**Hand-over after visit: continuous rotation hobby servo, standard size**

The customer builds drive units for classroom robots and supplies them to one large educational-toy manufacturer. That manufacturer reopens prices every year. They need a servo whose output turns without end, one per driven wheel, 50,000 a year. They will pay 11 euros delivered in year one and expect 3% less each year after.

**What it must do**
- Stall torque 1.37 N m at 6 V.
- 55 rpm unloaded at 6 V, as pupils find the present robots slow.
- Keep turning with 2.2 kg hung 20 mm from the output axis.
- Survive 10 seconds blocked against a wall.
- Draw no more than 12 W from the robot's port, which gives 4.8 to 6 V.
- Obey pulses of 500 to 2,500 microseconds, with stop at 1,500. A teacher must be able to correct the stop point with a hand tool, without opening the servo. Only the short end with the lead can be reached.

**What it must fit**
- Chassis plate 2 mm thick, with an opening 41.5 x 20.5 mm and 30 mm of depth below the mounting face. From 15 mm down there is a relief for the lead, 8 mm wide and 6 mm long.
- Four M4 screws on 48.5 x 10 mm.
- Output axis 10.35 mm from the middle of that pattern, towards the lead.
- The wheel hub has the 25-tooth, 5.9 mm servo spline and an M3 screw. It sits 13.1 to 17 mm above the mounting face.
- Three-way servo plug, 2.54 mm pitch. The port is up to 250 mm away.
- Mass under 65 g.

Use is indoors and dry, 5 to 40 °C.

**Our side:** we have presses, CNC mills and bar lathes, gear cutting, plastics and light-metal moulding, sheet metal work and a toolroom. Heat treatment, plating, electronics assembly and catalogue parts come from regular suppliers.

The designer's answer:

**How much ratio fits in a servo case**

1. **Load cases.** The hung load asks 2.2 x 9.81 x 0.02 = 0.43 N m for long periods. Stall asks 1.37 N m for seconds. I size teeth and bearings for stall and watch wear at the long load.

2. **Motor and ratio.** A brushed 17 x 19 mm motor gives 6.3 mN m stalled and 14,900 rpm free at 6 V, and takes 2 A. With 0.81 gear efficiency, the torque needs at least 1.37 / (0.0063 x 0.81) = 268 to 1. The speed allows at most 14,900 / 55 = 271. I take 269, between the two.

3. **Four spur meshes on two pins.** The meshes are 47/9, 49/11, 49/11 and 26/10.
   - The output wheel is 16.8 mm over its tips and clears the cover walls by about 0.3 mm, so the last ratio cannot grow much. Doing the other 104 to 1 in two meshes would need wheels of about 92 teeth even on 9-tooth pinions, or 28 mm at module 0.3. They do not fit.
   - A planetary train over the motor loses on price. Three stages with three planets each mean nine planets before any carriers or rings. This train has eight toothed pieces.

4. **Motor upright at the end away from the output.** Laid flat it would need a right-angle mesh, with its depth set at assembly. Upright, every axis is parallel and the moulded case sets every distance. The board takes the space under the output.

**Getting four axes past each other**

5. **Shared centre pin.** The first and third gears turn on one 2 mm pin at X 0.75 mm. The second gear's pin is at X 9.75, only 0.6 mm from the motor's axis, so it cannot reach down to the deck. A moulded tower bridges the motor pinion and carries this pin. The second wheel is hat-shaped and turns round the tower.

6. **Necked output shaft.** The third wheel passes beside the output shaft. At 6.3 mm diameter the shaft clears the wheel's tips by 11.1 - 7.53 - 3.15 = 0.42 mm.

**Teeth that survive a blocked wheel**

7. **Output gear in brass.** Stall puts 1.37 / 0.0078 = 176 N on its teeth. Over a face of 4.3 mm at module 0.6 that is 68 MPa, and tooth form raises it about 3.8 times, to 260 MPa at the root. That rules out moulded nylon gears. Free-cutting brass, which yields at about 310 MPa as half-hard bar, carries it and is quick to turn and hob, which the price needs.

8. **One hardened pair.** Between second pinion and third wheel the force is 0.132 / 0.00165 = 80 N on 1.8 mm at module 0.3. That is about 560 MPa at the root, too much for brass. Both pieces are case-hardened 16MnCr5. The two steel pinions that drive brass are 42CrMo4 as sold, so their reamed bores never see a quench.

9. **Pinions pressed into wheels.** A one-piece gear would need run-out room for the hob beside the wheel. Separate pinions are hobbed right through. Their teeth, turned down to stubs, key into a toothed hole, so the flanks carry the torque.

**Bearings close to the load**

10. **Two 6 x 10 x 3 ball bearings, both on the output.** The lower one sits inside the gear, on a post of the deck, with its middle 0.95 mm from the middle of the teeth. Of 187 N normal tooth force it takes 187 x 6.65 / 7.6 = 164 N. The hung load, at the middle of the spline, adds up to 14 N. The static rating is about 215 N. The upper one takes up to 60 N.

11. **Plain running on hardened pins elsewhere.** At stall the centre pin sees about 97 N x 6.25 mm = 606 N mm, or 770 MPa if loaded at a point. A soft pin would bend, so both pins are bought hardened needle rollers. Two brass bushes spread the centre pin's load into the plastic.

**Case, lead and stop point**

12. **Three mouldings in PA6-GF30.** They weigh about 13 g. Cast aluminium, at twice the density, would bring the servo to about 69 g, over the limit. Four 2 x 32 mm screws run from the bottom through the middle and form their own threads in the top cover.

13. **Stop point.** A side-adjust trimmer on the board faces a 4.7 mm hole in the lead-end wall. Its rotor takes a 1.5 mm hexagon key.

14. **Lead.** A flat lead of three cores, 300 mm long, leaves through a soft grommet caught between bottom cover and middle case. Two short wires join board and motor under the divider.

**Making**
- Covers and middle case: injection moulded with 0.5° draft on the main walls. The middle case needs one slide, for the trimmer hole.
- Grommet: moulded in TPE.
- Wheels: turned from bar, broached, hobbed. The third is then hardened and its counterbore ground.
- Pinions: turned, bored, hobbed. Only the second is hardened, and its stubs are ground after that.
- Output gear: turned and hobbed, with its spline shaved by a split die.
- Bushes: turned, knurled, reamed.
- Board: FR4, assembled outside.
- Bought: motor, bearings, pins, screws, trimmer, plug.

**Assembly**
1. Press the three steel pinions into their wheels, and a bush into the deck. Press the pinion onto the motor shaft with the shaft's tail backed, then fit the motor from below with two M1.6 screws.
2. Set both pins, then the first gear and the second.
3. Press the lower bearing onto its post by its inner ring and slip the output gear over it. Add the third gear and grease the train.
4. Press the other bush and the upper bearing into the top cover and lower it on.
5. Thread the lead through the grommet, solder lead and motor wires to the board, and slide the board in from below.
6. Seat the grommet, fit the bottom cover, drive the four screws, and trim the stop point.

For service, the same four screws free both covers, so hold the top on when opening the bottom.

**Check against the brief**
Still missing from the model that follows: a better motor winding, and the board's current limit and stall cut-off. Missing from the chassis: a way in for the trimmer key and for the grommet. The servo can't be released without all of these.
- Stall torque 1.37 N m: **missed** at the plug. The motor and train give 6.3 mN m x 269 x 0.81 = 1.37, but bridge and lead losses leave an estimated 1.31. More ratio would recover it, but the speed would fall below 55 rpm. The figure also needs grease with a friction of 0.08 or less. The motor needs a winding with as many turns but less resistance, by more than bridge and lead add, so that it still gets 2 A; it may cost more. Whether the slots hold the thicker wire has to be worked out with the motor's maker. Even then 1.37 has no margin and rests on an estimated efficiency, so it is to be tested with the current limit in place.
- 55 rpm: **to be tested**. 14,900 / 269 = 55.4 leaves under 1% for drag in the train, which is greatest at 5 °C. That drag has to be measured first, and the new winding's resistance lowered enough to make up for it too.
- 2.2 kg at 20 mm: 0.43 N m against a 0.44 rating. Motor heat in a room at 40 °C and brass wear are **to be tested**.
- 10 s blocked: **to be tested**. I estimate that a stalled winding overheats in about half a minute, and a robot may stay blocked for longer. So the board must cut off a motor that takes over 1 A for 12 s, and let it cool for a minute; the model has no such cut-off yet. The hung load takes about 0.8 A and a stall at 4.8 V about 1.5 A, so 1 A tells them apart. Both times are to be tested on a motor already warm from the hung load, at 40 °C. So is a wheel blocked at a slow command, which may stay under 1 A and never be cut off.
- 12 W: **to be tested**. A steady stall takes 6 V x 2 A = 12 W, with no margin. In a reversal at full speed the motor's own 5.4 V adds to the port's 6 V, and without a limit 11.4 V / 3.14 ohm = 3.6 A would briefly flow. So the board must limit the whole servo to 12 / 6 = 2 A, at the cost of slower reversals; this circuit is still to be added.
- Pulses and stop point: the trimmer's hole is in the lead end, about 12 mm below the mounting face and so above the lead's relief. There the opening leaves only (41.5 - 40.8) / 2 = 0.35 mm for a 1.5 mm key: **missed**. The chassis needs an opening in line with the hole, which the customer must agree to; lowering the trimmer to the relief wouldn't help, as its 6 mm are too short for the key's arm of about 15 mm. The response is **to be tested**.
- Opening: **met** for the case, 40.8 x 20.1 mm and 26.7 deep in 41.5 x 20.5 and 30. The grommet is 6.4 wide and 5.2 long; fitting it tilted, lead end first, is **missed**. The case tilts only until 40.8 / cos 10.5° = 41.5, with the nose about 6 mm down, and the relief starts at 15. The relief must start right under the 2 mm plate, at most 3 mm below the mounting face, which is also for the customer to decide. It must not cut the plate itself: its edges, 4 mm from the middle, would break into the M4 holes, which begin at 5 - 2 = 3 mm. The lead's bend in the rest of the relief is **to be tested**.
- Screws, output position, spline and plug: **met**, with 4.4 mm holes on 48.5 x 10 mm, the axis 10.35 mm towards the lead, 25 teeth of 5.9 mm at 13.1 to 17 mm above the mounting face, an M3 thread and 2.54 mm pitch. M4 cap heads of 7 mm clear the case by 0.55 mm; pan heads of 8 mm would nearly touch it.
- Lead: **met**, 300 mm for a port up to 250 mm away.
- Mass: **met**, 56 g against 65.
- Price: **not costed**, so neither 11 euros delivered nor 3% less each year is shown. Suppliers' prices and our own times at 50,000 a year have to be added up before release. Brass gears, a single hardened pair, bought pins and threads formed in plastic serve it.

Weak spots that stay open: the brass output teeth bed in at stall, wear at the long load, and can bend under a hard knock. The output twitches at power-on, by an estimated 18°. The motor coasts when stopped, and the trimmer hole is open to dust. If the teeth wear too fast or knocks are expected, the output gear must be steel. The customer has to say whether twitch and coasting are allowed; if not, the board must keep the bridge off until the first pulse and brake the motor at stop.

design.py (build123d, millimetres) builds the pieces and their assembly, and ends with product, the parts list, where each made piece names the folder of its shop programs. Its other words: bodies: what moves as one, the first standing still; joins: how the copies of a body hold; joints: a tree, each at 0 in the pose drawn; holds_by: the pair that keeps a setting, or hand, or load; couples: gears, screws, belts and cables; cables: drawn only; order: each copy with the way it comes from, and how far; show: about six seconds of the product at work; stands: false if it is held, hung or bolted down; mounted: what a wall, door or bench holds; yearly: how many are made in a year; spec: the ratings, loads, sizes and flows of such a product; drives: what moves each axis; tools: tool points with their payload; tolerances: datums, sizes and fits that matter, by piece. Part 1 of 2:

FILE: design.py
"""Continuous rotation hobby servo of standard size, with metal gears.

The case pieces share one frame: X along the case, with the lead at -X, and Z from the bottom cover to the spline.
"""
from collections import namedtuple
from math import acos, cos, pi, radians, sin, tan

from build123d import *


# Case
LENGTH, WIDTH, HEIGHT = 40.8, 20.1, 38
CORNER_R, SHOULDER_BLEND, SEAM_BREAK = 0.9, 0.3, 0.15
DRAFT = 0.5
LOW_SEAM, HIGH_SEAM, SHOULDER = 5.9, 26.7, 35.6
WALL = 1.3
ROOM_FILLET, ROOT_FILLET = 0.4, 0.35
LIP_WALL, LIP_HEIGHT, LIP_PLAY = 0.8, 0.9, 0.05
LEAD_IN, SMALL_LEAD_IN, EDGE_BREAK = 0.3, 0.2, 0.15

# Case screws
SCREW_X, SCREW_Y = 17.9, 7.6
SCREW_D, SCREW_HEAD_D, SCREW_HEAD_H = 2, 3.8, 1.65
SCREW_LENGTH, SCREW_POINT = 32, 1.6
SCREW_HOLE_D, SCREW_BOSS_R = 2.3, 1.95
PILOT_D, PILOT_DEPTH = 1.6, 7.6
SCREW_TURNS = (20, 10, 5, 0)

# Top cover
TAB_SPAN, TAB_WIDTH, TAB_THICK, TAB_CORNER_R = 54, 18.9, 2.5, 1
MOUNT_PITCH_X, MOUNT_PITCH_Y, MOUNT_D, MOUNT_SLOT = 48.5, 10, 4.4, 2.7  # standard servo mounting pattern
TAB_RIB_WIDTH, TAB_RIB_HEIGHT, TAB_RIB_END = 1.5, 1.5, 26.1
POCKET_X, POCKET_LENGTH, POCKET_DEPTH = 22.6, 3.8, 1.2
MID_POCKET_WIDTH, SIDE_POCKET_WIDTH, SIDE_POCKET_Y = 2.8, 1.05, 8.2
CROWN_R, CROWN_TOP, RIDGE_WIDTH = 9.8, 37.6, 18
STEP_X, RAMP_TOP_X, RAMP_FOOT_X = 2.8, 15, 16
BOSS_STEPS = ((14.1, 38.9), (11.8, 39.4))  # diameter, top
SHAFT_HOLE_D = 6.4
LABEL_BORDER, LABEL_DEPTH = 0.8, 0.15
LOW_CEILING, HIGH_CEILING = 34.5, 36.5
INNER_RIB = 1

# Middle case
ADJUSTER_Z, ADJUSTER_HOLE_D = 14.65, 4.7
DECK_UNDER, DECK_TOP = 22.3, 23.9
PAD_R, PAD_TOP = 2.9, 24.4
PEDESTAL_R, POST_CORE_D, POST_CORE_TIP_D = 3.5, 4, 3
TOWER_R, TOWER_STEP, TOWER_NECK_R, TOWER_TOP, TOWER_GAP = 3.5, 27.6, 2.2, 29.2, 0.25
PINION_ROOM_D, PINION_ROOM_TOP = 4.2, 26.35
DIVIDER, BOARD_BAY_END = 0.9, 3
BOARD_RIB_X, BOARD_RIB_WIDTH, BOARD_RIB_PROUD = (-13.5, -3), 1.15, 0.8

# Bottom cover
BEVEL_HEIGHT, BEVEL_WIDTH = 2.1, 1.6
RECESS_R, RECESS_DEPTH = 2.4, 1.75
DIMPLE_D, DIMPLE_DEPTH, GATE_D = 1.9, 0.35, 0.9
FLOOR, INNER_BEVEL = 1.3, 1.1
END_LIP_Y, LIP_LENGTH = 4.4, 1.2

# Grommet and lead
FLANGE_WIDTH, FLANGE_HEIGHT, FLANGE_THICK = 6.4, 3.6, 1
NOSE_ROOT, NOSE_TIP, NOSE_LENGTH, NOSE_R = (5.9, 3.1), (5.2, 2.7), 4.2, 0.5
MOUTH_DEPTH, MOUTH_FLARE = 1.2, 0.2
NECK_WIDTH, NECK_HEIGHT, NECK_SQUEEZE = 5.2, 2.6, 0.3  # the notch, and what it squeezes the neck onto the lead
WIRE_D = 1.3
LEAD_Z = LOW_SEAM - NECK_HEIGHT / 2
MOTOR_WIRE_D = 1
PLUG_LENGTH, PLUG_WIDTH, PLUG_THICK, PLUG_PITCH, PLUG_KEY = 14, 7.9, 2.6, 2.54, 0.7  # JR servo plug
CONTACT_SIDE, CONTACT_LENGTH, CONTACT_PIN, PLUG_FRONT = 1.6, 9, 0.7, 0.8

# Gear train: 47/9 x 49/11 x 49/11 x 26/10 = 269 to 1
Gear = namedtuple("Gear", "module teeth shift backlash", defaults=(0,))
PRESSURE_ANGLE, BACKLASH = 20, 0.07
MOTOR_PINION, FIRST_WHEEL = Gear(0.3, 9, 0.4), Gear(0.3, 47, -0.4, BACKLASH)
SMALL_PINION, MIDDLE_WHEEL = Gear(0.3, 11, 0.4), Gear(0.3, 49, -0.4, BACKLASH)
FINAL_PINION, OUTPUT_WHEEL = Gear(0.6, 10, 0.4), Gear(0.6, 26, 0)
FINAL_SPREAD = 0.3  # the last pair stands further apart, for its pinion's shift and its backlash, so that the brass teeth keep their full thickness
SPLINE_TEETH, SPLINE_D, SPLINE_ROOT_D, SPLINE_LAND = 25, 5.9, 5.4, 0.12  # 25T servo spline


def centre_distance(pinion, wheel):
    return pinion.module * (pinion.teeth + wheel.teeth) / 2


def tip_d(gear):
    return gear.module * (gear.teeth + 2 + 2 * gear.shift)


def root_d(gear):
    return gear.module * (gear.teeth - 2.5 + 2 * gear.shift)


OUTPUT_X = -10.35
CENTRE_X = OUTPUT_X + centre_distance(FINAL_PINION, OUTPUT_WHEEL) + FINAL_SPREAD
SECOND_X = CENTRE_X + centre_distance(SMALL_PINION, MIDDLE_WHEEL)
MOTOR_X = CENTRE_X + centre_distance(MOTOR_PINION, FIRST_WHEEL)

CENTRE_PIN_D, CENTRE_PIN_LENGTH, SECOND_PIN_D, SECOND_PIN_LENGTH = 2, 13.8, 1.5, 9.8  # DIN 5402 needle rollers
PIN_SLIP, PIN_PRESS = 0.03, 0.015  # on the bought pins: gears, bushes and cover slip, and the tower grips
QUENCH_PLAY = 0.01  # the second pinion's bore is too fine to grind, and is left this much wider for the quench
CENTRE_BORE, SECOND_BORE = CENTRE_PIN_D + PIN_SLIP, SECOND_PIN_D + PIN_SLIP + QUENCH_PLAY
GEAR_PLAY, PIN_PLAY, END_PLAY = 0.1, 0.25, 0.05  # along the axes: at each gear face, over each pin, and inside bought units
BUSH_D, BUSH_LENGTH, BUSH_FLANGE_D, BUSH_FLANGE, BUSH_PRESS = 3.5, 1.5, 4.6, 0.3, 0.04

# Where a pinion's stubs sit in its wheel: their flanks carry the torque, so a light press on their tips is enough
Seat = namedtuple("Seat", "d pilot_d length press")
FIRST_SEAT, SECOND_SEAT = Seat(3.5, 2.9, 1, 0.01), Seat(3.5, 2.9, 2.5, 0.01)
STUB_PLAY, SLOT_R = 0.02, 0.1

# The hard third wheel's slots clear the stubs' tips; it is pressed on by a plain counterbore, which is ground after the quench
FINAL_SEAT = Seat(6.2, 5.1, 1.8, -0.2)
HUB_D, HUB_DEPTH, HUB_PRESS = 6.4, 0.9, 0.02

# Heights in the train
SMALL_FACE, SECOND_PINION_FACE, FINAL_FACE = 2, 3.4, 4.7
FIRST_FACE, SECOND_FACE, THIRD_FACE = FIRST_SEAT.length, 1.2, FINAL_SEAT.length
HAT_D, HAT_BORE, HAT_HEIGHT = 9.6, 7.6, 5.55
MOTOR_PINION_FACE, MOTOR_PINION_Z, MOTOR_PINION_PRESS = 2.6, 23.5, 0.02
FIRST_Z = PAD_TOP + BUSH_FLANGE + GEAR_PLAY
SECOND_PINION_Z = TOWER_TOP + GEAR_PLAY
SECOND_Z = SECOND_PINION_Z + SECOND_SEAT.length - HAT_HEIGHT
SECOND_BOSS_Z = SECOND_PINION_Z + SECOND_SEAT.length + SECOND_PINION_FACE + GEAR_PLAY
FINAL_Z = FIRST_Z + FIRST_FACE + SMALL_FACE + GEAR_PLAY
THIRD_Z = FINAL_Z + FINAL_FACE
UPPER_PAD_Z = THIRD_Z + THIRD_FACE + GEAR_PLAY + BUSH_FLANGE
CENTRE_PIN_Z = PAD_TOP - BUSH_LENGTH
SECOND_PIN_Z, SECOND_BOSS_R = 27.1, 1.85

# Output gear and its two bearings: each has one ring pressed into or onto the case, and the other a slip fit on the gear
BEARING_BORE, BEARING_D, BEARING_WIDTH = 6, 10, 3  # MR106ZZ
RING_WALL, RING_GAP, RING_RELIEF = 0.45, 0.05, 0.3
POCKET_PLAY, JOURNAL_PLAY, OUTPUT_PLAY = 0.02, 0.01, 0.2
CRUSH_RIBS, CRUSH_RIB_R, CRUSH_PRESS, CRUSH_PLAY = 8, 0.5, 0.1, 0.06  # the moulded bearing seats grip by ribs
OUTPUT_Z, UPPER_BEARING_Z = 27.6, 35.2
SKIRT_D, SKIRT_HEIGHT, OUTPUT_FACE = 12, 0.3, 4.3
SHAFT_D, COLLAR_D, COLLAR = 6.3, 6.8, 0.2  # the shaft clears the third wheel; the collar above that bears on the upper bearing
SPLINE_FOOT, SPLINE_TOP, SPLINE_NECK_D = 39.8, 43.7, 5.2
HORN_THREAD, HORN_THREAD_DEPTH, HORN_DRILL, HORN_DRILL_DEPTH = 3, 6, 2.5, 7.5  # M3 for the horn screw

# Motor
MOTOR_D, MOTOR_LENGTH, MOTOR_SHAFT_D, MOTOR_BOSS_D, MOTOR_BOSS_H = 17, 19, 1.5, 5, 0.8
MOTOR_END_WALL, ARMATURE_D, ARMATURE_LENGTH, AIR_GAP = 2, 11.6, 12, 0.3
MOTOR_SCREW_Y, MOTOR_SCREW_D, MOTOR_SCREW_LENGTH, MOTOR_SCREW_HOLE_D = 5.5, 1.6, 3, 1.8
MOTOR_SCREW_HEAD_D, MOTOR_SCREW_HEAD_H, MOTOR_SCREW_Z = 3.2, 1.3, 23.6
TERMINAL_Y, TERMINAL = 6.6, (1.6, 0.3, 1.5)

# Board and trimmer
BOARD_THICK, BOARD_PLAY, BOARD_CORNER_R = 1, 0.15, 0.6
TRIMMER_X, TRIMMER_AXIS_H, TRIMMER_SIDE, TRIMMER_THICK = -17.6, 7, 9.8, 3.3
TRIMMER_LEGS, TRIMMER_LEG, TRIMMER_TAIL = ((0.6, -2.5), (3.1, 0), (0.6, 2.5)), (0.3, 0.8), 0.6
ADJUSTER_D, ADJUSTER_PROUD, ADJUSTER_KEY = 3.9, 1.2, 1.5
LEAD_PAD_X, LEAD_PAD_PITCH, MOTOR_PAD_X = -11.4, 2.1, -2.4
WIRE_HOLE_D, LEG_HOLE_D = 0.8, 1.1
BOARD_TOP = ADJUSTER_Z - TRIMMER_AXIS_H
BOARD_Z = BOARD_TOP - BOARD_THICK

ROOM_X, ROOM_Y = LENGTH / 2 - WALL, WIDTH / 2 - WALL
BOARD_X0, BOARD_X1, BOARD_Y = -ROOM_X + BOARD_PLAY, MOTOR_X - ROOM_Y - DIVIDER - BOARD_PLAY, ROOM_Y - BOARD_PLAY
SCREWS = [(i * SCREW_X, j * SCREW_Y) for i in (1, -1) for j in (-1, 1)]
MOTOR_SCREWS = [(MOTOR_X, j * MOTOR_SCREW_Y) for j in (-1, 1)]
LEAD_PADS = [(LEAD_PAD_X, j * LEAD_PAD_PITCH) for j in (-1, 0, 1)]
MOTOR_PADS = [(MOTOR_PAD_X, j * TERMINAL_Y) for j in (-1, 1)]
TRIMMER_PADS = [(TRIMMER_X + x, y) for x, y in TRIMMER_LEGS]
UP = (Align.CENTER, Align.CENTER, Align.MIN)
DOWN = (Align.CENTER, Align.CENTER, Align.MAX)


def lean(height):
    """What the draft takes off a wall over this height."""
    return abs(height) * tan(radians(DRAFT))


END_WALL_X = -LENGTH / 2
NOSE_X, GROMMET_END = END_WALL_X - FLANGE_THICK - NOSE_LENGTH, -ROOM_X + LIP_PLAY + FLANGE_THICK


def level(z):
    return Plane.XY.offset(z)


def case_outline(z, inset=0.0):
    """The outside of the case, which is widest at the lower seam."""
    inset += lean(z - LOW_SEAM)
    with BuildSketch(level(z)) as outline:
        RectangleRounded(LENGTH - 2 * inset, WIDTH - 2 * inset, CORNER_R - lean(z - LOW_SEAM))
    return outline.sketch


def corner_blocks(radius):
    """Four blocks, each rounded about a case screw and open to its corner."""
    side = 6 * radius
    with BuildSketch() as blocks:
        with GridLocations(2 * (SCREW_X - radius) + side, 2 * (SCREW_Y - radius) + side, 2, 2):
            RectangleRounded(side, side, radius)
    return blocks.sketch


def room_outline(z, inset=0.0, corner=ROOM_FILLET):
    """The inside of the case at a seam, between its four screw bosses."""
    boss = SCREW_BOSS_R + inset
    with BuildSketch(level(z)) as room:
        RectangleRounded(2 * (ROOM_X - inset), 2 * (SCREW_Y - boss), corner)
        RectangleRounded(2 * (SCREW_X - boss), 2 * (ROOM_Y - inset), corner)
        Rectangle(2 * SCREW_X, 2 * SCREW_Y)
        add(corner_blocks(boss), mode=Mode.SUBTRACT)
    return room.sketch


def drafted(outline, height):
    """A level outline raised, or sunk, with walls that close in by the draft."""
    with BuildPart() as prism:
        extrude(outline, abs(height), dir=(0, 0, height))
        start = Plane((0, 0, outline.center().Z), z_dir=(0, 0, height))
        draft([f for f in prism.faces() if abs(f.normal_at().Z) < 0.5], start, DRAFT)
    return prism.part


def blended(outline, height, radius):
    """A drafted block, rounded where its walls meet its top."""
    with BuildPart() as block:
        add(drafted(outline, height))
        fillet(block.faces().sort_by(Axis.Z)[-1].edges(), radius)
    return block.part


def turned(*points):
    """A half section, as (diameter, height) points, to revolve about Z."""
    with BuildSketch(Plane.XZ) as section:
        Polygon(*[(d / 2, z) for d, z in points], align=None)
    return section.sketch


def toothed(gear, z):
    """An involute gear's outline at height z, with a tooth on +X."""
    angle = radians(PRESSURE_ANGLE)
    base, root, tip = gear.module * gear.teeth * cos(angle) / 2, root_d(gear) / 2, tip_d(gear) / 2

    def flank(r, side):
        roll = acos(min(base / r, 1))
        half = (pi / 2 + 2 * gear.shift * tan(angle) - gear.backlash / gear.module) / gear.teeth + tan(angle) - angle - tan(roll) + roll
        return r * cos(half), side * r * sin(half)

    start = max(base, root)
    radii = [start + (tip - start) * (k / 4) ** 1.5 for k in range(5)]
    with BuildSketch() as tooth:
        with BuildLine():
            for side in (-1, 1):
                Spline(*[flank(r, side) for r in radii])
            ThreePointArc(flank(tip, -1), (tip, 0), flank(tip, 1))
            Polyline(flank(start, 1), flank(root - gear.module / 4, 1), flank(root - gear.module / 4, -1), flank(start, -1))
        make_face()
    with BuildSketch(level(z)) as outline:
        Circle(root)
        with PolarLocations(0, gear.teeth):
            add(tooth.sketch)
    return outline.sketch


def socket(d, depth, lead_in):
    """A blind seat with a chamfered mouth, from z = 0 upward."""
    with BuildPart() as seat:
        revolve(turned((0, 0), (d + 2 * lead_in, 0), (d, lead_in), (d, depth), (0, depth)), Axis.Z)
    return seat.part


def crush_ribs(middle_r, height):
    """Round ribs with coned ends about Z, from z = 0 upward."""
    with BuildPart() as ribs, PolarLocations(middle_r, CRUSH_RIBS):
        Cylinder(CRUSH_RIB_R, height - 2 * LEAD_IN, align=UP)
        with Locations((0, 0, height - 2 * LEAD_IN)):
            Cone(CRUSH_RIB_R, CRUSH_RIB_R - LEAD_IN, 2 * LEAD_IN, align=UP)
    return ribs.part


def gear_room():
    """The hollow of the top cover: low under the shoulders, high under the crown and the ridge."""
    with BuildPart() as room:
        with Locations((0, 0, HIGH_SEAM)):
            Box(LENGTH, WIDTH, LOW_CEILING - HIGH_SEAM, align=UP)
        with Locations((OUTPUT_X, 0, LOW_CEILING)):
            Cone(ROOM_Y + 0.1, ROOM_Y - 0.3, HIGH_CEILING - LOW_CEILING, align=UP)
        for z, end, wall in ((LOW_CEILING, RAMP_FOOT_X, WALL - 0.4), (HIGH_CEILING, RAMP_TOP_X, WALL)):
            with BuildSketch(level(z)), Locations((OUTPUT_X, 0)):
                Rectangle(end - wall - OUTPUT_X, RIDGE_WIDTH - 2 * wall, align=(Align.MIN, Align.CENTER))
        loft()
        add(drafted(room_outline(HIGH_SEAM), HEIGHT - HIGH_SEAM), mode=Mode.INTERSECT)
        fillet(room.faces().sort_by(Axis.Z)[-1].edges(), ROOT_FILLET)
    return room.part


def make_top_cover():
    boss_z, seat_top, tab_top = UPPER_BEARING_Z - SMALL_LEAD_IN, UPPER_BEARING_Z + BEARING_WIDTH, HIGH_SEAM + TAB_THICK
    with BuildPart() as cover:
        # The ridge with its sunken label field and its ramp, the shoulders, and the round crown with its boss
        with BuildSketch(Plane.XZ):
            Polygon((OUTPUT_X, SHOULDER), (RAMP_FOOT_X, SHOULDER), (RAMP_TOP_X, HEIGHT), (STEP_X, HEIGHT), (STEP_X, CROWN_TOP), (OUTPUT_X, CROWN_TOP), align=None)
        extrude(amount=WIDTH, both=True)
        with BuildSketch(level(SHOULDER)):
            Rectangle(LENGTH, RIDGE_WIDTH)
        extrude(amount=HEIGHT - SHOULDER, taper=DRAFT, mode=Mode.INTERSECT)
        add(blended(case_outline(HIGH_SEAM), SHOULDER - HIGH_SEAM, SHOULDER_BLEND))
        with BuildSketch(level(SHOULDER - WALL)), Locations((OUTPUT_X, 0)):
            Circle(CROWN_R + lean(WALL))
        extrude(amount=CROWN_TOP - SHOULDER + WALL, taper=DRAFT)
        add(drafted(case_outline(HIGH_SEAM), HEIGHT - HIGH_SEAM), mode=Mode.INTERSECT)
        for d, top in BOSS_STEPS:
            with BuildSketch(level(CROWN_TOP)), Locations((OUTPUT_X, 0)):
                Circle(d / 2)
            extrude(amount=top - CROWN_TOP, taper=2 * DRAFT)
        with BuildSketch(level(HEIGHT)), Locations(((STEP_X + RAMP_TOP_X) / 2, 0)):
            RectangleRounded(RAMP_TOP_X - STEP_X - 2 * LABEL_BORDER, RIDGE_WIDTH - 2 * LABEL_BORDER, CORNER_R)
        extrude(amount=-LABEL_DEPTH, mode=Mode.SUBTRACT)

        # Mounting tabs, with open holes, ribs above and coring pockets below
        with BuildSketch(level(HIGH_SEAM)):
            RectangleRounded(TAB_SPAN, TAB_WIDTH, TAB_CORNER_R)
        extrude(amount=TAB_THICK, taper=DRAFT)
        with BuildSketch(level(tab_top)):
            with GridLocations(MOUNT_PITCH_X, MOUNT_PITCH_Y, 2, 2):
                Circle(MOUNT_D / 2)
            with GridLocations(TAB_SPAN, MOUNT_PITCH_Y, 2, 2):
                Rectangle(MOUNT_D, MOUNT_SLOT)
        extrude(amount=-TAB_THICK, mode=Mode.SUBTRACT)
        with BuildSketch(Plane.XZ):
            root = LENGTH / 2 - lean(HEIGHT - LOW_SEAM)
            Polygon((-TAB_RIB_END, tab_top), (TAB_RIB_END, tab_top), (root, tab_top + TAB_RIB_HEIGHT), (-root, tab_top + TAB_RIB_HEIGHT), align=None)
        extrude(amount=TAB_RIB_WIDTH / 2, both=True)
        with BuildSketch(level(HIGH_SEAM)):
            with GridLocations(2 * POCKET_X, 0, 2, 1):
                RectangleRounded(POCKET_LENGTH, MID_POCKET_WIDTH, SMALL_LEAD_IN)
            with GridLocations(2 * POCKET_X, 2 * SIDE_POCKET_Y, 2, 2):
                RectangleRounded(POCKET_LENGTH, SIDE_POCKET_WIDTH, SMALL_LEAD_IN)
        extrude(amount=POCKET_DEPTH, taper=DRAFT, mode=Mode.SUBTRACT)

        # Gear room, with a ribbed row of bosses for the bearing, the bush and the second pin
        add(gear_room(), mode=Mode.SUBTRACT)
        for x, r, z in ((OUTPUT_X, BEARING_D / 2 + WALL, boss_z), (CENTRE_X, PAD_R, UPPER_PAD_Z), (SECOND_X, SECOND_BOSS_R, SECOND_BOSS_Z)):
            with Locations((x, 0, z)):
                Cone(r - 2 * lean(HIGH_CEILING - z), r, HIGH_CEILING - z, align=UP)
        with BuildSketch(level(HIGH_CEILING)), Locations(((OUTPUT_X + SECOND_X) / 2, 0)):
            Rectangle(SECOND_X - OUTPUT_X, INNER_RIB)
        extrude(amount=-INNER_RIB)
        with Locations((OUTPUT_X, 0, boss_z)):
            add(socket(BEARING_D + CRUSH_PLAY, seat_top - boss_z, LEAD_IN), mode=Mode.SUBTRACT)
            Cylinder(BEARING_D / 2 - 2 * LEAD_IN, seat_top + SMALL_LEAD_IN - boss_z, align=UP, mode=Mode.SUBTRACT)
            Cylinder(SHAFT_HOLE_D / 2, SPLINE_TOP - boss_z, align=UP, mode=Mode.SUBTRACT)
        with Locations(Location((OUTPUT_X, 0, seat_top), (180, 0, 0))):
            add(crush_ribs((BEARING_D - CRUSH_PRESS) / 2 + CRUSH_RIB_R, BEARING_WIDTH - LEAD_IN))
        with Locations((CENTRE_X, 0, UPPER_PAD_Z)):
            add(socket(BUSH_D, BUSH_LENGTH, SMALL_LEAD_IN), mode=Mode.SUBTRACT)
            Cylinder(CENTRE_PIN_D / 2 + GEAR_PLAY, CENTRE_PIN_Z + CENTRE_PIN_LENGTH + PIN_PLAY - UPPER_PAD_Z, align=UP, mode=Mode.SUBTRACT)
        with Locations((SECOND_X, 0, SECOND_BOSS_Z)):
            add(socket(SECOND_PIN_D + PIN_SLIP, SECOND_PIN_Z + SECOND_PIN_LENGTH + PIN_PLAY - SECOND_BOSS_Z, LEAD_IN), mode=Mode.SUBTRACT)
        with Locations(level(HIGH_SEAM)), Locations(*SCREWS):
            add(socket(PILOT_D, PILOT_DEPTH, LEAD_IN), mode=Mode.SUBTRACT)
    return cover.part


def pin_tower():
    """The tower that bridges the motor pinion and carries the second pin; it is cut back for the first wheel."""
    with BuildPart() as tower:
        for r, top in ((TOWER_R, TOWER_STEP), (TOWER_NECK_R, TOWER_TOP)):
            with BuildSketch(level(DECK_TOP)), Locations((SECOND_X, 0)):
                Circle(r)
            extrude(amount=top - DECK_TOP, taper=DRAFT)
        clear = tip_d(FIRST_WHEEL) / 2 + TOWER_GAP
        with Locations((CENTRE_X, 0, DECK_TOP)):
            Cone(clear, clear + lean(TOWER_TOP - DECK_TOP), TOWER_TOP - DECK_TOP, align=UP, mode=Mode.SUBTRACT)
    return tower.part


def bays():
    """The outlines of the motor bay and the board bay, at the lower seam."""
    with BuildSketch(level(LOW_SEAM)) as motor_bay:
        with Locations((MOTOR_X, 0)):
            Circle(ROOM_Y)
            Rectangle(LENGTH, 2 * ROOM_Y, align=(Align.MIN, Align.CENTER))
        add(room_outline(0), mode=Mode.INTERSECT)
    with BuildSketch(level(LOW_SEAM)) as board_bay:
        add(room_outline(0))
        with Locations((MOTOR_X, 0)):
            Circle(ROOM_Y + DIVIDER, mode=Mode.SUBTRACT)
        with Locations((BOARD_BAY_END, 0)):
            Rectangle(LENGTH, WIDTH, align=(Align.MIN, Align.CENTER), mode=Mode.SUBTRACT)
        fillet(board_bay.vertices().group_by(Axis.X)[-1], ROOM_FILLET)
    return motor_bay.sketch, board_bay.sketch


def pinion_room():
    height = PINION_ROOM_TOP - DECK_UNDER
    with BuildPart() as room, Locations((MOTOR_X, 0, DECK_UNDER)):
        Cone(PINION_ROOM_D / 2, PINION_ROOM_D / 2 - 2 * lean(height), height, align=UP)
    return room.part


def adjuster_hole(overrun=0.0):
    with BuildPart() as hole, Locations(Location((END_WALL_X - overrun, 0, ADJUSTER_Z), (0, 90, 0))):
        Cone(ADJUSTER_HOLE_D / 2 + 2 * lean(overrun), ADJUSTER_HOLE_D / 2 - 2 * lean(2 * WALL), 2 * WALL + overrun, align=UP)
    return hole.part


def make_middle_case():
    post_top, lip_top = OUTPUT_Z + BEARING_WIDTH - GEAR_PLAY, HIGH_SEAM + LIP_HEIGHT
    with BuildPart() as case:
        add(drafted(case_outline(LOW_SEAM), HIGH_SEAM - LOW_SEAM))
        chamfer(case.faces().sort_by(Axis.Z)[-1].edges(), SEAM_BREAK)

        # The lip that locates the top cover, and the gear tray inside it
        extrude(room_outline(HIGH_SEAM, LIP_PLAY), LIP_HEIGHT)
        chamfer(case.faces().sort_by(Axis.Z)[-1].edges(), LEAD_IN)
        add(drafted(room_outline(lip_top, LIP_PLAY + LIP_WALL, ROOM_FILLET / 4), DECK_TOP - lip_top), mode=Mode.SUBTRACT)

        # Bays for the motor and the board, with the ribs that the board lies against
        for bay in bays():
            add(blended(bay, DECK_UNDER - LOW_SEAM, ROOT_FILLET), mode=Mode.SUBTRACT)
        with BuildSketch(level(DECK_UNDER)), Locations(*[(x, j * ROOM_Y) for x in BOARD_RIB_X for j in (-1, 1)]):
            Rectangle(BOARD_RIB_WIDTH, 2 * (BOARD_RIB_PROUD + lean(DECK_UNDER - BOARD_TOP)))
        extrude(amount=BOARD_TOP - DECK_UNDER, taper=DRAFT)

        # The cored post of the lower bearing, ribbed to the walls
        with BuildSketch(level(DECK_TOP)), Locations((OUTPUT_X, 0)):
            Rectangle(WALL, 2 * ROOM_Y)
        extrude(amount=HIGH_SEAM - DECK_TOP, taper=DRAFT)
        with BuildSketch(level(DECK_TOP)), Locations((OUTPUT_X, 0)):
            Circle(PEDESTAL_R)
        extrude(amount=OUTPUT_Z - DECK_TOP, taper=2 * DRAFT)
        with Locations((OUTPUT_X, 0, OUTPUT_Z)):
            Cylinder((BEARING_BORE - CRUSH_PLAY) / 2, post_top - OUTPUT_Z, align=UP)
            chamfer(case.faces().sort_by(Axis.Z)[-1].edges(), LEAD_IN)
            add(crush_ribs((BEARING_BORE + CRUSH_PRESS) / 2 - CRUSH_RIB_R, post_top - LEAD_IN - OUTPUT_Z))
        with Locations((OUTPUT_X, 0, DECK_UNDER)):
            Cone(POST_CORE_D / 2, POST_CORE_TIP_D / 2, post_top - WALL - DECK_UNDER, align=UP, mode=Mode.SUBTRACT)

        # The pad of the centre bush, and the tower of the second pin
        with BuildSketch(level(DECK_TOP)), Locations((CENTRE_X, 0)):
            Circle(PAD_R)
        extrude(amount=PAD_TOP - DECK_TOP, taper=2 * DRAFT)
        add(pin_tower())
        with Locations(Location((CENTRE_X, 0, PAD_TOP), (180, 0, 0))):
            add(socket(BUSH_D, BUSH_LENGTH, SMALL_LEAD_IN), mode=Mode.SUBTRACT)
        with Locations(Location((SECOND_X, 0, TOWER_TOP), (180, 0, 0))):
            add(socket(SECOND_PIN_D - PIN_PRESS, TOWER_TOP - SECOND_PIN_Z, EDGE_BREAK), mode=Mode.SUBTRACT)

        # The motor's seat and screw holes, the case screws' holes and the adjuster's hole
        with Locations((MOTOR_X, 0, DECK_UNDER)):
            add(socket(MOTOR_BOSS_D, MOTOR_BOSS_H + GEAR_PLAY, SMALL_LEAD_IN), mode=Mode.SUBTRACT)
        add(pinion_room(), mode=Mode.SUBTRACT)
        with Locations(level(DECK_UNDER)), Locations(*MOTOR_SCREWS):
            Cylinder(MOTOR_SCREW_HOLE_D / 2, DECK_TOP - DECK_UNDER, align=UP, mode=Mode.SUBTRACT)
        with Locations(level(MOTOR_SCREW_Z)), Locations(*MOTOR_SCREWS):
            Cone(MOTOR_SCREW_HEAD_D / 2 + EDGE_BREAK, MOTOR_SCREW_HEAD_D / 2 + SMALL_LEAD_IN, DECK_TOP - MOTOR_SCREW_Z, align=UP, mode=Mode.SUBTRACT)
        waist, reach = SCREW_HOLE_D / 2 - 0.05, (HIGH_SEAM - LOW_SEAM) / 2
        with Locations(level(LOW_SEAM + reach)), Locations(*SCREWS):
            Cone(waist, waist + lean(reach), reach, align=UP, mode=Mode.SUBTRACT)
            Cone(waist + lean(reach), waist, reach, align=DOWN, mode=Mode.SUBTRACT)
        add(adjuster_hole(), mode=Mode.SUBTRACT)
    return case.part


def bottom_room():
    """The hollow of the bottom cover, which follows the bevel and the screw recesses."""
    with BuildPart() as room:
        with BuildSketch(level(FLOOR)):
            Rectangle(2 * (ROOM_X - INNER_BEVEL), 2 * (ROOM_Y - INNER_BEVEL))
        with BuildSketch(level(FLOOR + 2 * INNER_BEVEL)):
            Rectangle(2 * (ROOM_X + INNER_BEVEL), 2 * (ROOM_Y + INNER_BEVEL))
        loft()
        extrude(room.faces().sort_by(Axis.Z)[-1], LOW_SEAM)
        add(drafted(room_outline(LOW_SEAM), -LOW_SEAM), mode=Mode.INTERSECT)
        with Locations(*SCREWS):
            Cone(RECESS_R + WALL + 0.3, RECESS_R + WALL - 0.3, RECESS_DEPTH + WALL, align=UP, mode=Mode.SUBTRACT)
    return room.part


def make_bottom_cover():
    with BuildPart() as cover:
        loft([case_outline(0, BEVEL_WIDTH), case_outline(BEVEL_HEIGHT), case_outline(LOW_SEAM - SEAM_BREAK), case_outline(LOW_SEAM, SEAM_BREAK)], ruled=True)
        add(bottom_room(), mode=Mode.SUBTRACT)

        # Lips on drafted posts: they enter the middle case, and those at the lead's end hold the board against its ribs
        lips = [Location((x, j * ROOM_Y), -90 * j) for x in BOARD_RIB_X for j in (-1, 1)]
        lips += [Location((i * ROOM_X, j * END_LIP_Y), 90 + 90 * i) for i in (-1, 1) for j in (-1, 1)]
        foot = lean(LOW_SEAM - FLOOR)
        with BuildSketch(level(FLOOR)), Locations(*lips), Locations((LIP_PLAY + LIP_WALL + foot, 0)):
            Rectangle(LIP_WALL + LEAD_IN, LIP_LENGTH + 2 * foot, align=(Align.MAX, Align.CENTER))
        extrude(amount=LOW_SEAM - FLOOR, taper=DRAFT)
        with BuildSketch(level(LOW_SEAM)), Locations(*lips), Locations((LIP_PLAY, 0)):
            Rectangle(LIP_WALL, LIP_LENGTH, align=(Align.MIN, Align.CENTER))
        extrude(amount=BOARD_Z - LOW_SEAM, taper=10 * DRAFT)

        # The grommet's notch, the screw recesses and holes, and the gate's dimple
        with Locations((-LENGTH / 2, 0, LOW_SEAM)):
            Box(4 * WALL, NECK_WIDTH, NECK_HEIGHT, align=DOWN, mode=Mode.SUBTRACT)
        extrude(corner_blocks(RECESS_R), RECESS_DEPTH, taper=6 * DRAFT, mode=Mode.SUBTRACT)
        with Locations(level(RECESS_DEPTH)), Locations(*SCREWS):
            Cone(SCREW_HOLE_D / 2 - lean(LOW_SEAM - RECESS_DEPTH), SCREW_HOLE_D / 2, LOW_SEAM - RECESS_DEPTH, align=UP, mode=Mode.SUBTRACT)
        Cone(DIMPLE_D / 2, DIMPLE_D / 2 - DIMPLE_DEPTH / 2, DIMPLE_DEPTH, align=UP, mode=Mode.SUBTRACT)
        Cone(GATE_D / 2, GATE_D / 2 + 4 * lean(DIMPLE_DEPTH), DIMPLE_DEPTH, align=UP)
    return cover.part


def lead_way(overrun=1.0):
    """The way through the grommet: it narrows from a flared mouth in the nose to the inner flange, where it grips the lead."""
    with BuildPart() as way:
        for x, flare in ((NOSE_X - overrun, MOUTH_FLARE), (NOSE_X, MOUTH_FLARE), (NOSE_X + MOUTH_DEPTH, 0), (GROMMET_END + overrun, 0)):
            with BuildSketch(Plane.YZ.offset(x)):
                grow = 2 * ((GROMMET_END - x) * tan(radians(DRAFT)) + flare)
                SlotOverall(3 * WIRE_D + grow, WIRE_D + grow)
        loft(ruled=True)
    return way.part


def make_grommet():
    """Along X as in the case, with the lead's middle on the axis."""
    with BuildPart() as grommet:
        for x in (END_WALL_X - FLANGE_THICK, -ROOM_X + LIP_PLAY):
            with BuildSketch(Plane.YZ.offset(x)):
                RectangleRounded(FLANGE_WIDTH, FLANGE_HEIGHT, LEAD_IN)
            extrude(amount=FLANGE_THICK)
        with BuildSketch(Plane.YZ.offset(END_WALL_X)):
            Rectangle(NECK_WIDTH, NECK_HEIGHT + NECK_SQUEEZE)
        extrude(amount=-ROOM_X + LIP_PLAY - END_WALL_X)
        for x, size in ((NOSE_X + NOSE_LENGTH, NOSE_ROOT), (NOSE_X, NOSE_TIP)):
            with BuildSketch(Plane.YZ.offset(x)):
                RectangleRounded(*size, NOSE_R)
        loft()
        add(lead_way(), mode=Mode.SUBTRACT)
    return grommet.part


def make_output_gear():
    """From the skirt at z = 0 to the spline."""
    journal, pocket = BEARING_BORE - JOURNAL_PLAY, BEARING_D + POCKET_PLAY
    shoulder, foot, top = UPPER_BEARING_Z - OUTPUT_PLAY - OUTPUT_Z, SPLINE_FOOT - OUTPUT_Z, SPLINE_TOP - OUTPUT_Z
    neck = UPPER_BEARING_Z + BEARING_WIDTH + LEAD_IN - OUTPUT_Z
    with BuildPart() as gear:
        # Spline, chamfered at both ends
        with BuildSketch(level(foot)):
            Circle(SPLINE_D / 2)
            with PolarLocations(SPLINE_ROOT_D / 2, SPLINE_TEETH):
                depth, half = (SPLINE_D - SPLINE_ROOT_D) / 2, (pi * SPLINE_D / SPLINE_TEETH - SPLINE_LAND) / 2
                Polygon((0, 0), (depth, -half), (depth, half), align=None, mode=Mode.SUBTRACT)
        extrude(amount=top - foot)
        ends, full = SPLINE_NECK_D, SPLINE_D + 2 * EDGE_BREAK
        rise = (full - ends) / 2
        revolve(turned((0, foot), (ends, foot), (full, foot + rise), (full, top - rise), (ends, top), (0, top)), Axis.Z, mode=Mode.INTERSECT)

        # Skirt, shaft, collar, journal and neck, and the wheel on them
        revolve(turned((0, 0), (SKIRT_D, 0), (SKIRT_D, SKIRT_HEIGHT), (SHAFT_D, SKIRT_HEIGHT), (SHAFT_D, shoulder - COLLAR - (COLLAR_D - SHAFT_D) / 2),
                       (COLLAR_D, shoulder - COLLAR), (COLLAR_D, shoulder), (journal, shoulder),
                       (journal, neck - (journal - SPLINE_NECK_D) / 2), (SPLINE_NECK_D, neck), (SPLINE_NECK_D, foot), (0, foot)), Axis.Z)
        extrude(toothed(OUTPUT_WHEEL, SKIRT_HEIGHT), OUTPUT_FACE)

        # The lower bearing's pocket, relieved over its inner ring, and the horn screw's thread
        add(socket(pocket, BEARING_WIDTH, LEAD_IN), mode=Mode.SUBTRACT)
        Cylinder(BEARING_D / 2 - 2 * LEAD_IN, BEARING_WIDTH + RING_RELIEF, align=UP, mode=Mode.SUBTRACT)
        point = HORN_DRILL / 2 / tan(radians(59))
        revolve(turned((0, top), (0, top - HORN_DRILL_DEPTH - point), (HORN_DRILL, top - HORN_DRILL_DEPTH), (HORN_DRILL, top - HORN_THREAD_DEPTH),
                       (HORN_THREAD, top - HORN_THREAD_DEPTH), (HORN_THREAD, top - SMALL_LEAD_IN), (HORN_THREAD + 2 * SMALL_LEAD_IN, top)), Axis.Z, mode=Mode.SUBTRACT)
    return gear.part


def stub_hole(gear, seat):
    """The toothed hole of a wheel: its flanks take the torque from the stubs of this pinion, and its slots end round."""
    with BuildSketch() as hole:
        add(toothed(gear._replace(backlash=-STUB_PLAY), 0))
        Circle(seat.d / 2, mode=Mode.INTERSECT)
        Circle(seat.pilot_d / 2)
        fillet([v for v in hole.vertices() if Vector(v).length > seat.d / 2 - SLOT_R / 10], SLOT_R)
    return hole.sketch


def stub_mouth(seat):
    """The chamfer of a toothed hole, which reaches the ends of its slots, from z = 0 upward."""
    return socket(seat.pilot_d, seat.length, (seat.d + EDGE_BREAK - seat.pilot_d) / 2)


def make_first_wheel():
    with BuildPart() as wheel:
        extrude(toothed(FIRST_WHEEL, 0), FIRST_FACE)
        extrude(stub_hole(SMALL_PINION, FIRST_SEAT), FIRST_FACE, mode=Mode.SUBTRACT)
        with Locations(Location((0, 0, FIRST_FACE), (180, 0, 0))):
            add(stub_mouth(FIRST_SEAT), mode=Mode.SUBTRACT)
    return wheel.part


def make_second_wheel():
    """Hat-shaped: it covers the pin tower."""
    with BuildPart() as wheel:
        extrude(toothed(MIDDLE_WHEEL, 0), SECOND_FACE)
        Cylinder(HAT_D / 2, HAT_HEIGHT, align=UP)
        chamfer(wheel.faces().sort_by(Axis.Z)[-1].edges(), LEAD_IN)
        add(socket(HAT_BORE, HAT_HEIGHT - SECOND_SEAT.length, LEAD_IN), mode=Mode.SUBTRACT)
        extrude(stub_hole(SMALL_PINION, SECOND_SEAT), HAT_HEIGHT, mode=Mode.SUBTRACT)
        with Locations(Location((0, 0, HAT_HEIGHT), (180, 0, 0))):
            add(stub_mouth(SECOND_SEAT), mode=Mode.SUBTRACT)
    return wheel.part


def make_third_wheel():
    with BuildPart() as wheel:
        extrude(toothed(MIDDLE_WHEEL, 0), THIRD_FACE)
        extrude(stub_hole(FINAL_PINION, FINAL_SEAT), THIRD_FACE, mode=Mode.SUBTRACT)
        Cylinder(HUB_D / 2, HUB_DEPTH, align=UP, mode=Mode.SUBTRACT)
    return wheel.part


def spigot(seat):
    """The turned outline of a pinion's stubs, as (diameter, height) points; the final pinion's steps up to its wheel's counterbore."""
    d, hub, step = seat.d + seat.press, HUB_D + HUB_PRESS, seat.length - HUB_DEPTH
    rest = [(d, step), (hub, step + (hub - d) / 2), (hub, seat.length)] if seat == FINAL_SEAT else [(d, seat.length)]
    return [(d - 2 * EDGE_BREAK, 0), (d, EDGE_BREAK), *rest]


def pinion(gear, face, seat, bore):
    """A pinion whose teeth are turned down to stubs at one end, which are pressed into its wheel."""
    full, length = tip_d(gear) + 1, seat.length + face
    with BuildPart() as part:
        extrude(toothed(gear, 0), length)
        revolve(turned((0, 0), *spigot(seat), (full, seat.length), (full, length), (0, length)), Axis.Z, mode=Mode.INTERSECT)
        add(socket(bore, length, EDGE_BREAK / 2), mode=Mode.SUBTRACT)
    return part.part


def make_small_pinion():
    return pinion(SMALL_PINION, SMALL_FACE, FIRST_SEAT, CENTRE_BORE)


def make_second_pinion():
    """It reaches from the tower to the cover, so that its long bore keeps the hat wheel upright."""
    return pinion(SMALL_PINION, SECOND_PINION_FACE, SECOND_SEAT, SECOND_BORE)


def make_final_pinion():
    return pinion(FINAL_PINION, FINAL_FACE, FINAL_SEAT, CENTRE_BORE)


def make_motor_pinion():
    with BuildPart() as part:
        extrude(toothed(MOTOR_PINION, 0), MOTOR_PINION_FACE)
        add(socket(MOTOR_SHAFT_D - MOTOR_PINION_PRESS, MOTOR_PINION_FACE, EDGE_BREAK / 2), mode=Mode.SUBTRACT)
    return part.part


def make_pin_bush():
    """The flange stands on z = 0 and takes the gear's thrust."""
    # The shank is knurled, and drawn plain
    with BuildPart() as bush:
        Cylinder(BUSH_FLANGE_D / 2, BUSH_FLANGE, align=UP)
        Cylinder((BUSH_D + BUSH_PRESS) / 2, BUSH_FLANGE + BUSH_LENGTH, align=UP)
        chamfer(bush.faces().sort_by(Axis.Z)[-1].edges(), SMALL_LEAD_IN)
        add(socket(CENTRE_BORE, BUSH_FLANGE + BUSH_LENGTH, LEAD_IN), mode=Mode.SUBTRACT)
    return bush.part


def board_outline():
    with BuildSketch() as outline:
        with Locations((BOARD_X0, 0)):
            Rectangle(BOARD_X1 - BOARD_X0, 2 * BOARD_Y, align=(Align.MIN, Align.CENTER))
        add(corner_blocks(SCREW_BOSS_R + BOARD_PLAY), mode=Mode.SUBTRACT)
        fillet([v for v in outline.vertices() if v.X < BOARD_X0 + 0.01 or abs(v.Y) > BOARD_Y - 0.01], BOARD_CORNER_R)
    return outline.sketch


def make_board():
    with BuildPart() as board:
        extrude(board_outline(), BOARD_THICK)
        with Locations(*LEAD_PADS, *MOTOR_PADS):
            Hole(WIRE_HOLE_D / 2)
        with Locations(*TRIMMER_PADS):
            Hole(LEG_HOLE_D / 2)
    return board.part


# Bought parts

def needle(d, length):
    with BuildPart() as pin:
        Cylinder(d / 2, length, align=UP)
        fillet(pin.edges().filter_by(GeomType.CIRCLE), SMALL_LEAD_IN)
    return pin.part


def make_centre_pin():
    return needle(CENTRE_PIN_D, CENTRE_PIN_LENGTH)


def make_second_pin():
    return needle(SECOND_PIN_D, SECOND_PIN_LENGTH)


def make_inner_ring():
    with BuildPart() as ring:
        Cylinder(BEARING_BORE / 2 + RING_WALL, BEARING_WIDTH, align=UP)
        Hole(BEARING_BORE / 2)
        chamfer(ring.edges().filter_by(GeomType.CIRCLE).group_by(SortBy.RADIUS)[0], EDGE_BREAK)
    return ring.part


def make_outer_ring():
    """With its shields, which lie a little below its faces."""
    with BuildPart() as ring:
        Cylinder(BEARING_D / 2, BEARING_WIDTH, align=UP)
        chamfer(ring.edges().filter_by(GeomType.CIRCLE), EDGE_BREAK)
        with Locations((0, 0, 0), (0, 0, BEARING_WIDTH)):
            Cylinder(BEARING_D / 2 - RING_WALL, 2 * EDGE_BREAK, mode=Mode.SUBTRACT)
        Hole(BEARING_BORE / 2 + RING_WALL + RING_GAP)
    return ring.part


def make_motor_can():
    """Can, magnets and brush cap, which leaves the shaft's tail open; the front face is at z = 0."""
    with BuildPart() as can:
        Cylinder(MOTOR_D / 2, MOTOR_LENGTH, align=DOWN)
        fillet(can.faces().sort_by(Axis.Z)[-1].edges(), CORNER_R)
        with Locations((0, 0, -MOTOR_LENGTH / 2)):
            Cylinder(MOTOR_BOSS_D / 2, MOTOR_LENGTH + 2 * MOTOR_BOSS_H)
            Cylinder(ARMATURE_D / 2 + AIR_GAP, MOTOR_LENGTH - 2 * MOTOR_END_WALL, mode=Mode.SUBTRACT)
        with Locations((0, 0, MOTOR_BOSS_H)):
            Cylinder(MOTOR_SHAFT_D / 2 + 0.015, MOTOR_LENGTH + 2 * MOTOR_BOSS_H, align=DOWN, mode=Mode.SUBTRACT)
        with GridLocations(0, 2 * MOTOR_SCREW_Y, 1, 2):
            Cylinder(MOTOR_SCREW_D / 2, MOTOR_END_WALL, align=DOWN, mode=Mode.SUBTRACT)
        with Locations((0, 0, -MOTOR_LENGTH)), GridLocations(0, 2 * TERMINAL_Y, 1, 2):
            Box(*TERMINAL, align=DOWN)
    return can.part


def make_motor_rotor():
    """Shaft, armature and thrust collars; the can's front face is at z = 0."""
    with BuildPart() as rotor:
        with Locations((0, 0, -MOTOR_LENGTH)):
            Cylinder(MOTOR_SHAFT_D / 2, MOTOR_LENGTH + MOTOR_PINION_Z + MOTOR_PINION_FACE - DECK_UNDER, align=UP)
        chamfer(rotor.faces().sort_by(Axis.Z)[-1].edges(), EDGE_BREAK)
        with Locations((0, 0, -MOTOR_LENGTH / 2)):
            Cylinder(ARMATURE_D / 2, ARMATURE_LENGTH)
            Cylinder(MOTOR_SHAFT_D, MOTOR_LENGTH - 2 * (MOTOR_END_WALL + END_PLAY))
    return rotor.part


def pan_screw(d, length, head_d, head_h, tip_d, point):
    """A pan head screw with a cross recess; its head bears on z = 0."""
    with BuildPart() as screw:
        Cylinder(head_d / 2, head_h, align=UP)
        fillet(screw.faces().sort_by(Axis.Z)[-1].edges(), head_h / 2)
        revolve(turned((0, -length), (tip_d, -length), (d, point - length), (d, 0), (0, 0)), Axis.Z)
        for plane in (Plane.XZ, Plane.YZ):
            with BuildSketch(plane), Locations((0, head_h)):
                Trapezoid(0.66 * head_d, 0.75 * head_h, 55, rotation=180, align=(Align.CENTER, Align.MIN))
            extrude(amount=0.17 * d, both=True, mode=Mode.SUBTRACT)
        with Locations((0, 0, head_h)):
            Cone(0.15 * d, 0.42 * d, 0.75 * head_h, align=DOWN, mode=Mode.SUBTRACT)
    return screw.part


def make_case_screw():
    return pan_screw(SCREW_D, SCREW_LENGTH, SCREW_HEAD_D, SCREW_HEAD_H, SCREW_D / 5, SCREW_POINT)


def make_motor_screw():
    return pan_screw(MOTOR_SCREW_D, MOTOR_SCREW_LENGTH, MOTOR_SCREW_HEAD_D, MOTOR_SCREW_HEAD_H, MOTOR_SCREW_D - 2 * SMALL_LEAD_IN, SMALL_LEAD_IN)


def make_trimmer():
    """It stands on z = 0, with its front at x = 0."""
    with BuildPart() as trimmer:
        with BuildSketch(Plane.YZ):
            with Locations((0, TRIMMER_AXIS_H)):
                Circle(TRIMMER_SIDE / 2)
            Rectangle(TRIMMER_SIDE - 2, TRIMMER_AXIS_H, align=(Align.CENTER, Align.MIN))
            with Locations((0, TRIMMER_AXIS_H)):
                Circle(ADJUSTER_D / 2 + 0.02, mode=Mode.SUBTRACT)
        extrude(amount=TRIMMER_THICK)
        with Locations(*TRIMMER_LEGS):
            Box(*TRIMMER_LEG, BOARD_THICK + TRIMMER_TAIL, align=DOWN)
    return trimmer.part


def make_adjuster():
    """The trimmer's rotor, along Z from its face at z = 0, with a hexagon socket."""
    back = ADJUSTER_PROUD + TRIMMER_THICK + END_PLAY
    with BuildPart() as rotor:
        Cylinder(ADJUSTER_D / 2, back, align=UP)
        fillet(rotor.faces().sort_by(Axis.Z)[0].edges(), SMALL_LEAD_IN)
        with Locations((0, 0, ADJUSTER_PROUD - END_PLAY - LEAD_IN), (0, 0, back)):
            Cylinder(ADJUSTER_D / 2 + LIP_WALL, LEAD_IN, align=UP)
        with BuildSketch():
            RegularPolygon(ADJUSTER_KEY / 2, 6, major_radius=False)
        extrude(amount=2 * ADJUSTER_KEY, mode=Mode.SUBTRACT)
        Cone(ADJUSTER_KEY / 2 + LEAD_IN, ADJUSTER_KEY / 2 - 0.1, LEAD_IN + 0.1, align=UP, mode=Mode.SUBTRACT)
    return rotor.part

def make_plug():
    """It lies on z = 0; the wires enter at x = 0."""
    with BuildPart() as plug:
        Box(PLUG_LENGTH, PLUG_WIDTH, PLUG_THICK, align=(Align.MIN, Align.CENTER, Align.MIN))
        chamfer(plug.edges().filter_by(Axis.X).group_by(Axis.Z)[0], PLUG_KEY)
        with Locations((0, 0, PLUG_THICK / 2)), GridLocations(0, PLUG_PITCH, 1, 3):
            Box(2 * (PLUG_LENGTH - PLUG_FRONT), CONTACT_SIDE, CONTACT_SIDE, mode=Mode.SUBTRACT)
            Box(2 * PLUG_LENGTH, CONTACT_PIN + LEAD_IN, CONTACT_PIN + LEAD_IN, mode=Mode.SUBTRACT)
        with Locations((PLUG_LENGTH - CONTACT_LENGTH / 2, 0, PLUG_THICK)), GridLocations(0, PLUG_PITCH, 1, 3):
            Box(CONTACT_LENGTH / 3, CONTACT_SIDE - LEAD_IN, PLUG_THICK, mode=Mode.SUBTRACT)
    return plug.part


def make_contact():
    """A crimp socket for a 0.64 square pin; its mouth is at x = 0."""
    with BuildPart() as contact:
        Box(CONTACT_LENGTH, CONTACT_SIDE, CONTACT_SIDE, align=(Align.MAX, Align.CENTER, Align.CENTER))
        Box(1.4 * CONTACT_LENGTH, CONTACT_PIN, CONTACT_PIN, mode=Mode.SUBTRACT)
    return contact.part


HELD_Z = 76
HELD = Location(Plane((0, 0, HELD_Z), x_dir=(0, 0, 1), z_dir=(0, 1, 0)))
COIL_X, COIL_R0, COIL_R1, COIL_TURNS, TAIL = -22, 16, 23, 1.5, 42
COIL_Y = LEAD_Z + COIL_R0
PLUG_AT = Pos(COIL_X + TAIL, COIL_Y + COIL_R1, 0)


def held(x, y, z):
    return list((HELD * Pos(x, y, z)).position)


def lead_wire(k):
    """The way of one core of the flat lead, from its pad to its contact: k is -1 for the signal, 0 for the supply, 1 for ground."""
    on_edge = 1.5 * WIRE_D
    points = [held(LEAD_PAD_X, k * LEAD_PAD_PITCH, BOARD_Z), held(LEAD_PAD_X - 3.2, k * (LEAD_PAD_PITCH + WIRE_D) / 2, LEAD_Z + 0.1)]
    points += [held(x, k * WIRE_D, LEAD_Z) for x in (-ROOM_X + 2, -ROOM_X, END_WALL_X - 2, NOSE_X)]
    for x, z, slant in ((-1.5, HELD_Z + NOSE_X - 6.5, 13), (-2.8, HELD_Z + NOSE_X - 13, 10), (-5.5, 20, 11), (-11, 6.5, 45)):
        points.append([x + k * WIRE_D * cos(radians(slant)), LEAD_Z, z - k * WIRE_D * sin(radians(slant))])
    steps = round(8 * COIL_TURNS)
    for n in range(steps + 1):
        r, turn = COIL_R0 + (COIL_R1 - COIL_R0) * n / steps, n * pi / 4
        points.append([COIL_X - r * sin(turn), COIL_Y - r * cos(turn), on_edge - k * WIRE_D])
    end = PLUG_AT.position
    points.append([end.X - 0.65 * TAIL, end.Y + 0.7 * k * WIRE_D, on_edge - 0.7 * k * WIRE_D])
    points.append([end.X - 0.3 * TAIL, end.Y + k * WIRE_D, PLUG_THICK / 2])
    points += [[end.X + x, end.Y + k * PLUG_PITCH, PLUG_THICK / 2] for x in (-2, 1, PLUG_LENGTH - PLUG_FRONT - CONTACT_LENGTH)]
    return [["case", p] for p in points]


def motor_wire(j):
    low = DECK_UNDER - MOTOR_LENGTH - TERMINAL[2] + MOTOR_WIRE_D / 2 + SMALL_LEAD_IN
    bend = BOARD_Z - low
    points = [(MOTOR_X - TERMINAL[0] / 2, low), (MOTOR_PAD_X + bend, low), (MOTOR_PAD_X + bend * (1 - sin(pi / 4)), BOARD_Z - bend * cos(pi / 4)), (MOTOR_PAD_X, BOARD_Z)]
    return [["case", held(x, j * TERMINAL_Y, z)] for x, z in points]


if __name__ == "__main__":
    pin_bush, case_screw, motor_screw, contact = make_pin_bush(), make_case_screw(), make_motor_screw(), make_contact()
    inner_ring, outer_ring = make_inner_ring(), make_outer_ring()
    assembly = Compound(children=[
        HELD * make_middle_case(),  # Middle case-1
        HELD * make_top_cover(),  # Top cover-1
        HELD * make_bottom_cover(),  # Bottom cover-1
        *[HELD * Pos(x, y, RECESS_DEPTH) * Rot(180, 0, turn) * case_screw for (x, y), turn in zip(SCREWS, SCREW_TURNS)],  # Case screw
        HELD * Pos(0, 0, LEAD_Z) * make_grommet(),  # Grommet-1
        HELD * Pos(OUTPUT_X, 0, OUTPUT_Z) * Rot(0, 0, 180 / OUTPUT_WHEEL.teeth) * make_output_gear(),  # Output gear-1
        HELD * Pos(OUTPUT_X, 0, UPPER_BEARING_Z) * inner_ring,  # Inner ring-1
        HELD * Pos(OUTPUT_X, 0, UPPER_BEARING_Z) * outer_ring,  # Outer ring-1
        HELD * Pos(OUTPUT_X, 0, OUTPUT_Z) * inner_ring,  # Inner ring-2
        HELD * Pos(OUTPUT_X, 0, OUTPUT_Z) * outer_ring,  # Outer ring-2
        HELD * Pos(CENTRE_X, 0, THIRD_Z) * make_third_wheel(),  # Third wheel-1
        HELD * Pos(CENTRE_X, 0, THIRD_Z + THIRD_FACE) * Rot(180, 0, 0) * make_final_pinion(),  # Final pinion-1
        HELD * Pos(SECOND_X, 0, SECOND_Z) * make_second_wheel(),  # Second wheel-1
        HELD * Pos(CENTRE_X, 0, FIRST_Z) * make_first_wheel(),  # First wheel-1
        HELD * Pos(CENTRE_X, 0, FIRST_Z) * make_small_pinion(),  # Small pinion-1
        HELD * Pos(SECOND_X, 0, SECOND_PINION_Z) * make_second_pinion(),  # Second pinion-1
        HELD * Pos(CENTRE_X, 0, PAD_TOP + BUSH_FLANGE) * Rot(180, 0, 0) * pin_bush,  # Pin bush-1
        HELD * Pos(CENTRE_X, 0, UPPER_PAD_Z - BUSH_FLANGE) * pin_bush,  # Pin bush-2
        HELD * Pos(CENTRE_X, 0, CENTRE_PIN_Z) * make_centre_pin(),  # Centre pin-1
        HELD * Pos(SECOND_X, 0, SECOND_PIN_Z) * make_second_pin(),  # Second pin-1
        HELD * Pos(MOTOR_X, 0, DECK_UNDER) * make_motor_can(),  # Motor can-1
        HELD * Pos(MOTOR_X, 0, DECK_UNDER) * make_motor_rotor(),  # Motor rotor-1
        HELD * Pos(MOTOR_X, 0, MOTOR_PINION_Z) * make_motor_pinion(),  # Motor pinion-1
        *[HELD * Pos(x, y, MOTOR_SCREW_Z) * motor_screw for x, y in MOTOR_SCREWS],  # Motor screw
        HELD * Pos(0, 0, BOARD_Z) * make_board(),  # Board-1
        HELD * Pos(TRIMMER_X, 0, BOARD_TOP) * make_trimmer(),  # Trimmer-1
        HELD * Pos(TRIMMER_X - ADJUSTER_PROUD, 0, ADJUSTER_Z) * Rot(0, 90, 0) * make_adjuster(),  # Adjuster-1
        PLUG_AT * make_plug(),  # Plug-1
        *[PLUG_AT * Pos(PLUG_LENGTH - PLUG_FRONT, k * PLUG_PITCH, PLUG_THICK / 2) * contact for k in (-1, 0, 1)],  # Contact
    ])

SHAFTS, ABOVE, BELOW = [0, 1, 0], [0, 1, 0], [0, -1, 0]
CASE = {"material": "PA6-GF30", "finish": "#1d1e20 plastic"}
BRASS = {"material": "brass C360", "finish": "brass"}
HARD_STEEL = {"material": "case-hardening steel 16MnCr5", "finish": "steel"}  # the one mesh of steel on steel
TOUGH_STEEL = {"material": "alloy steel 42CrMo4", "finish": "steel"}  # as sold, about 30 HRC: the pinions that drive brass
MOTOR = "brushed DC motor 17 x 19, 6 V 2 A, 6.3 mN m stalled, 14900 rpm"
TRIMMER = "trimmer potentiometer 5k, 10 mm, side adjust, 220 degrees"
PLUG = "JR servo plug 3 A, three crimp sockets at 2.54"
BEARING = "ball bearing MR106ZZ 6x10x3"

product = {
    "name": "Continuous rotation servo",
    "yearly": 50000,
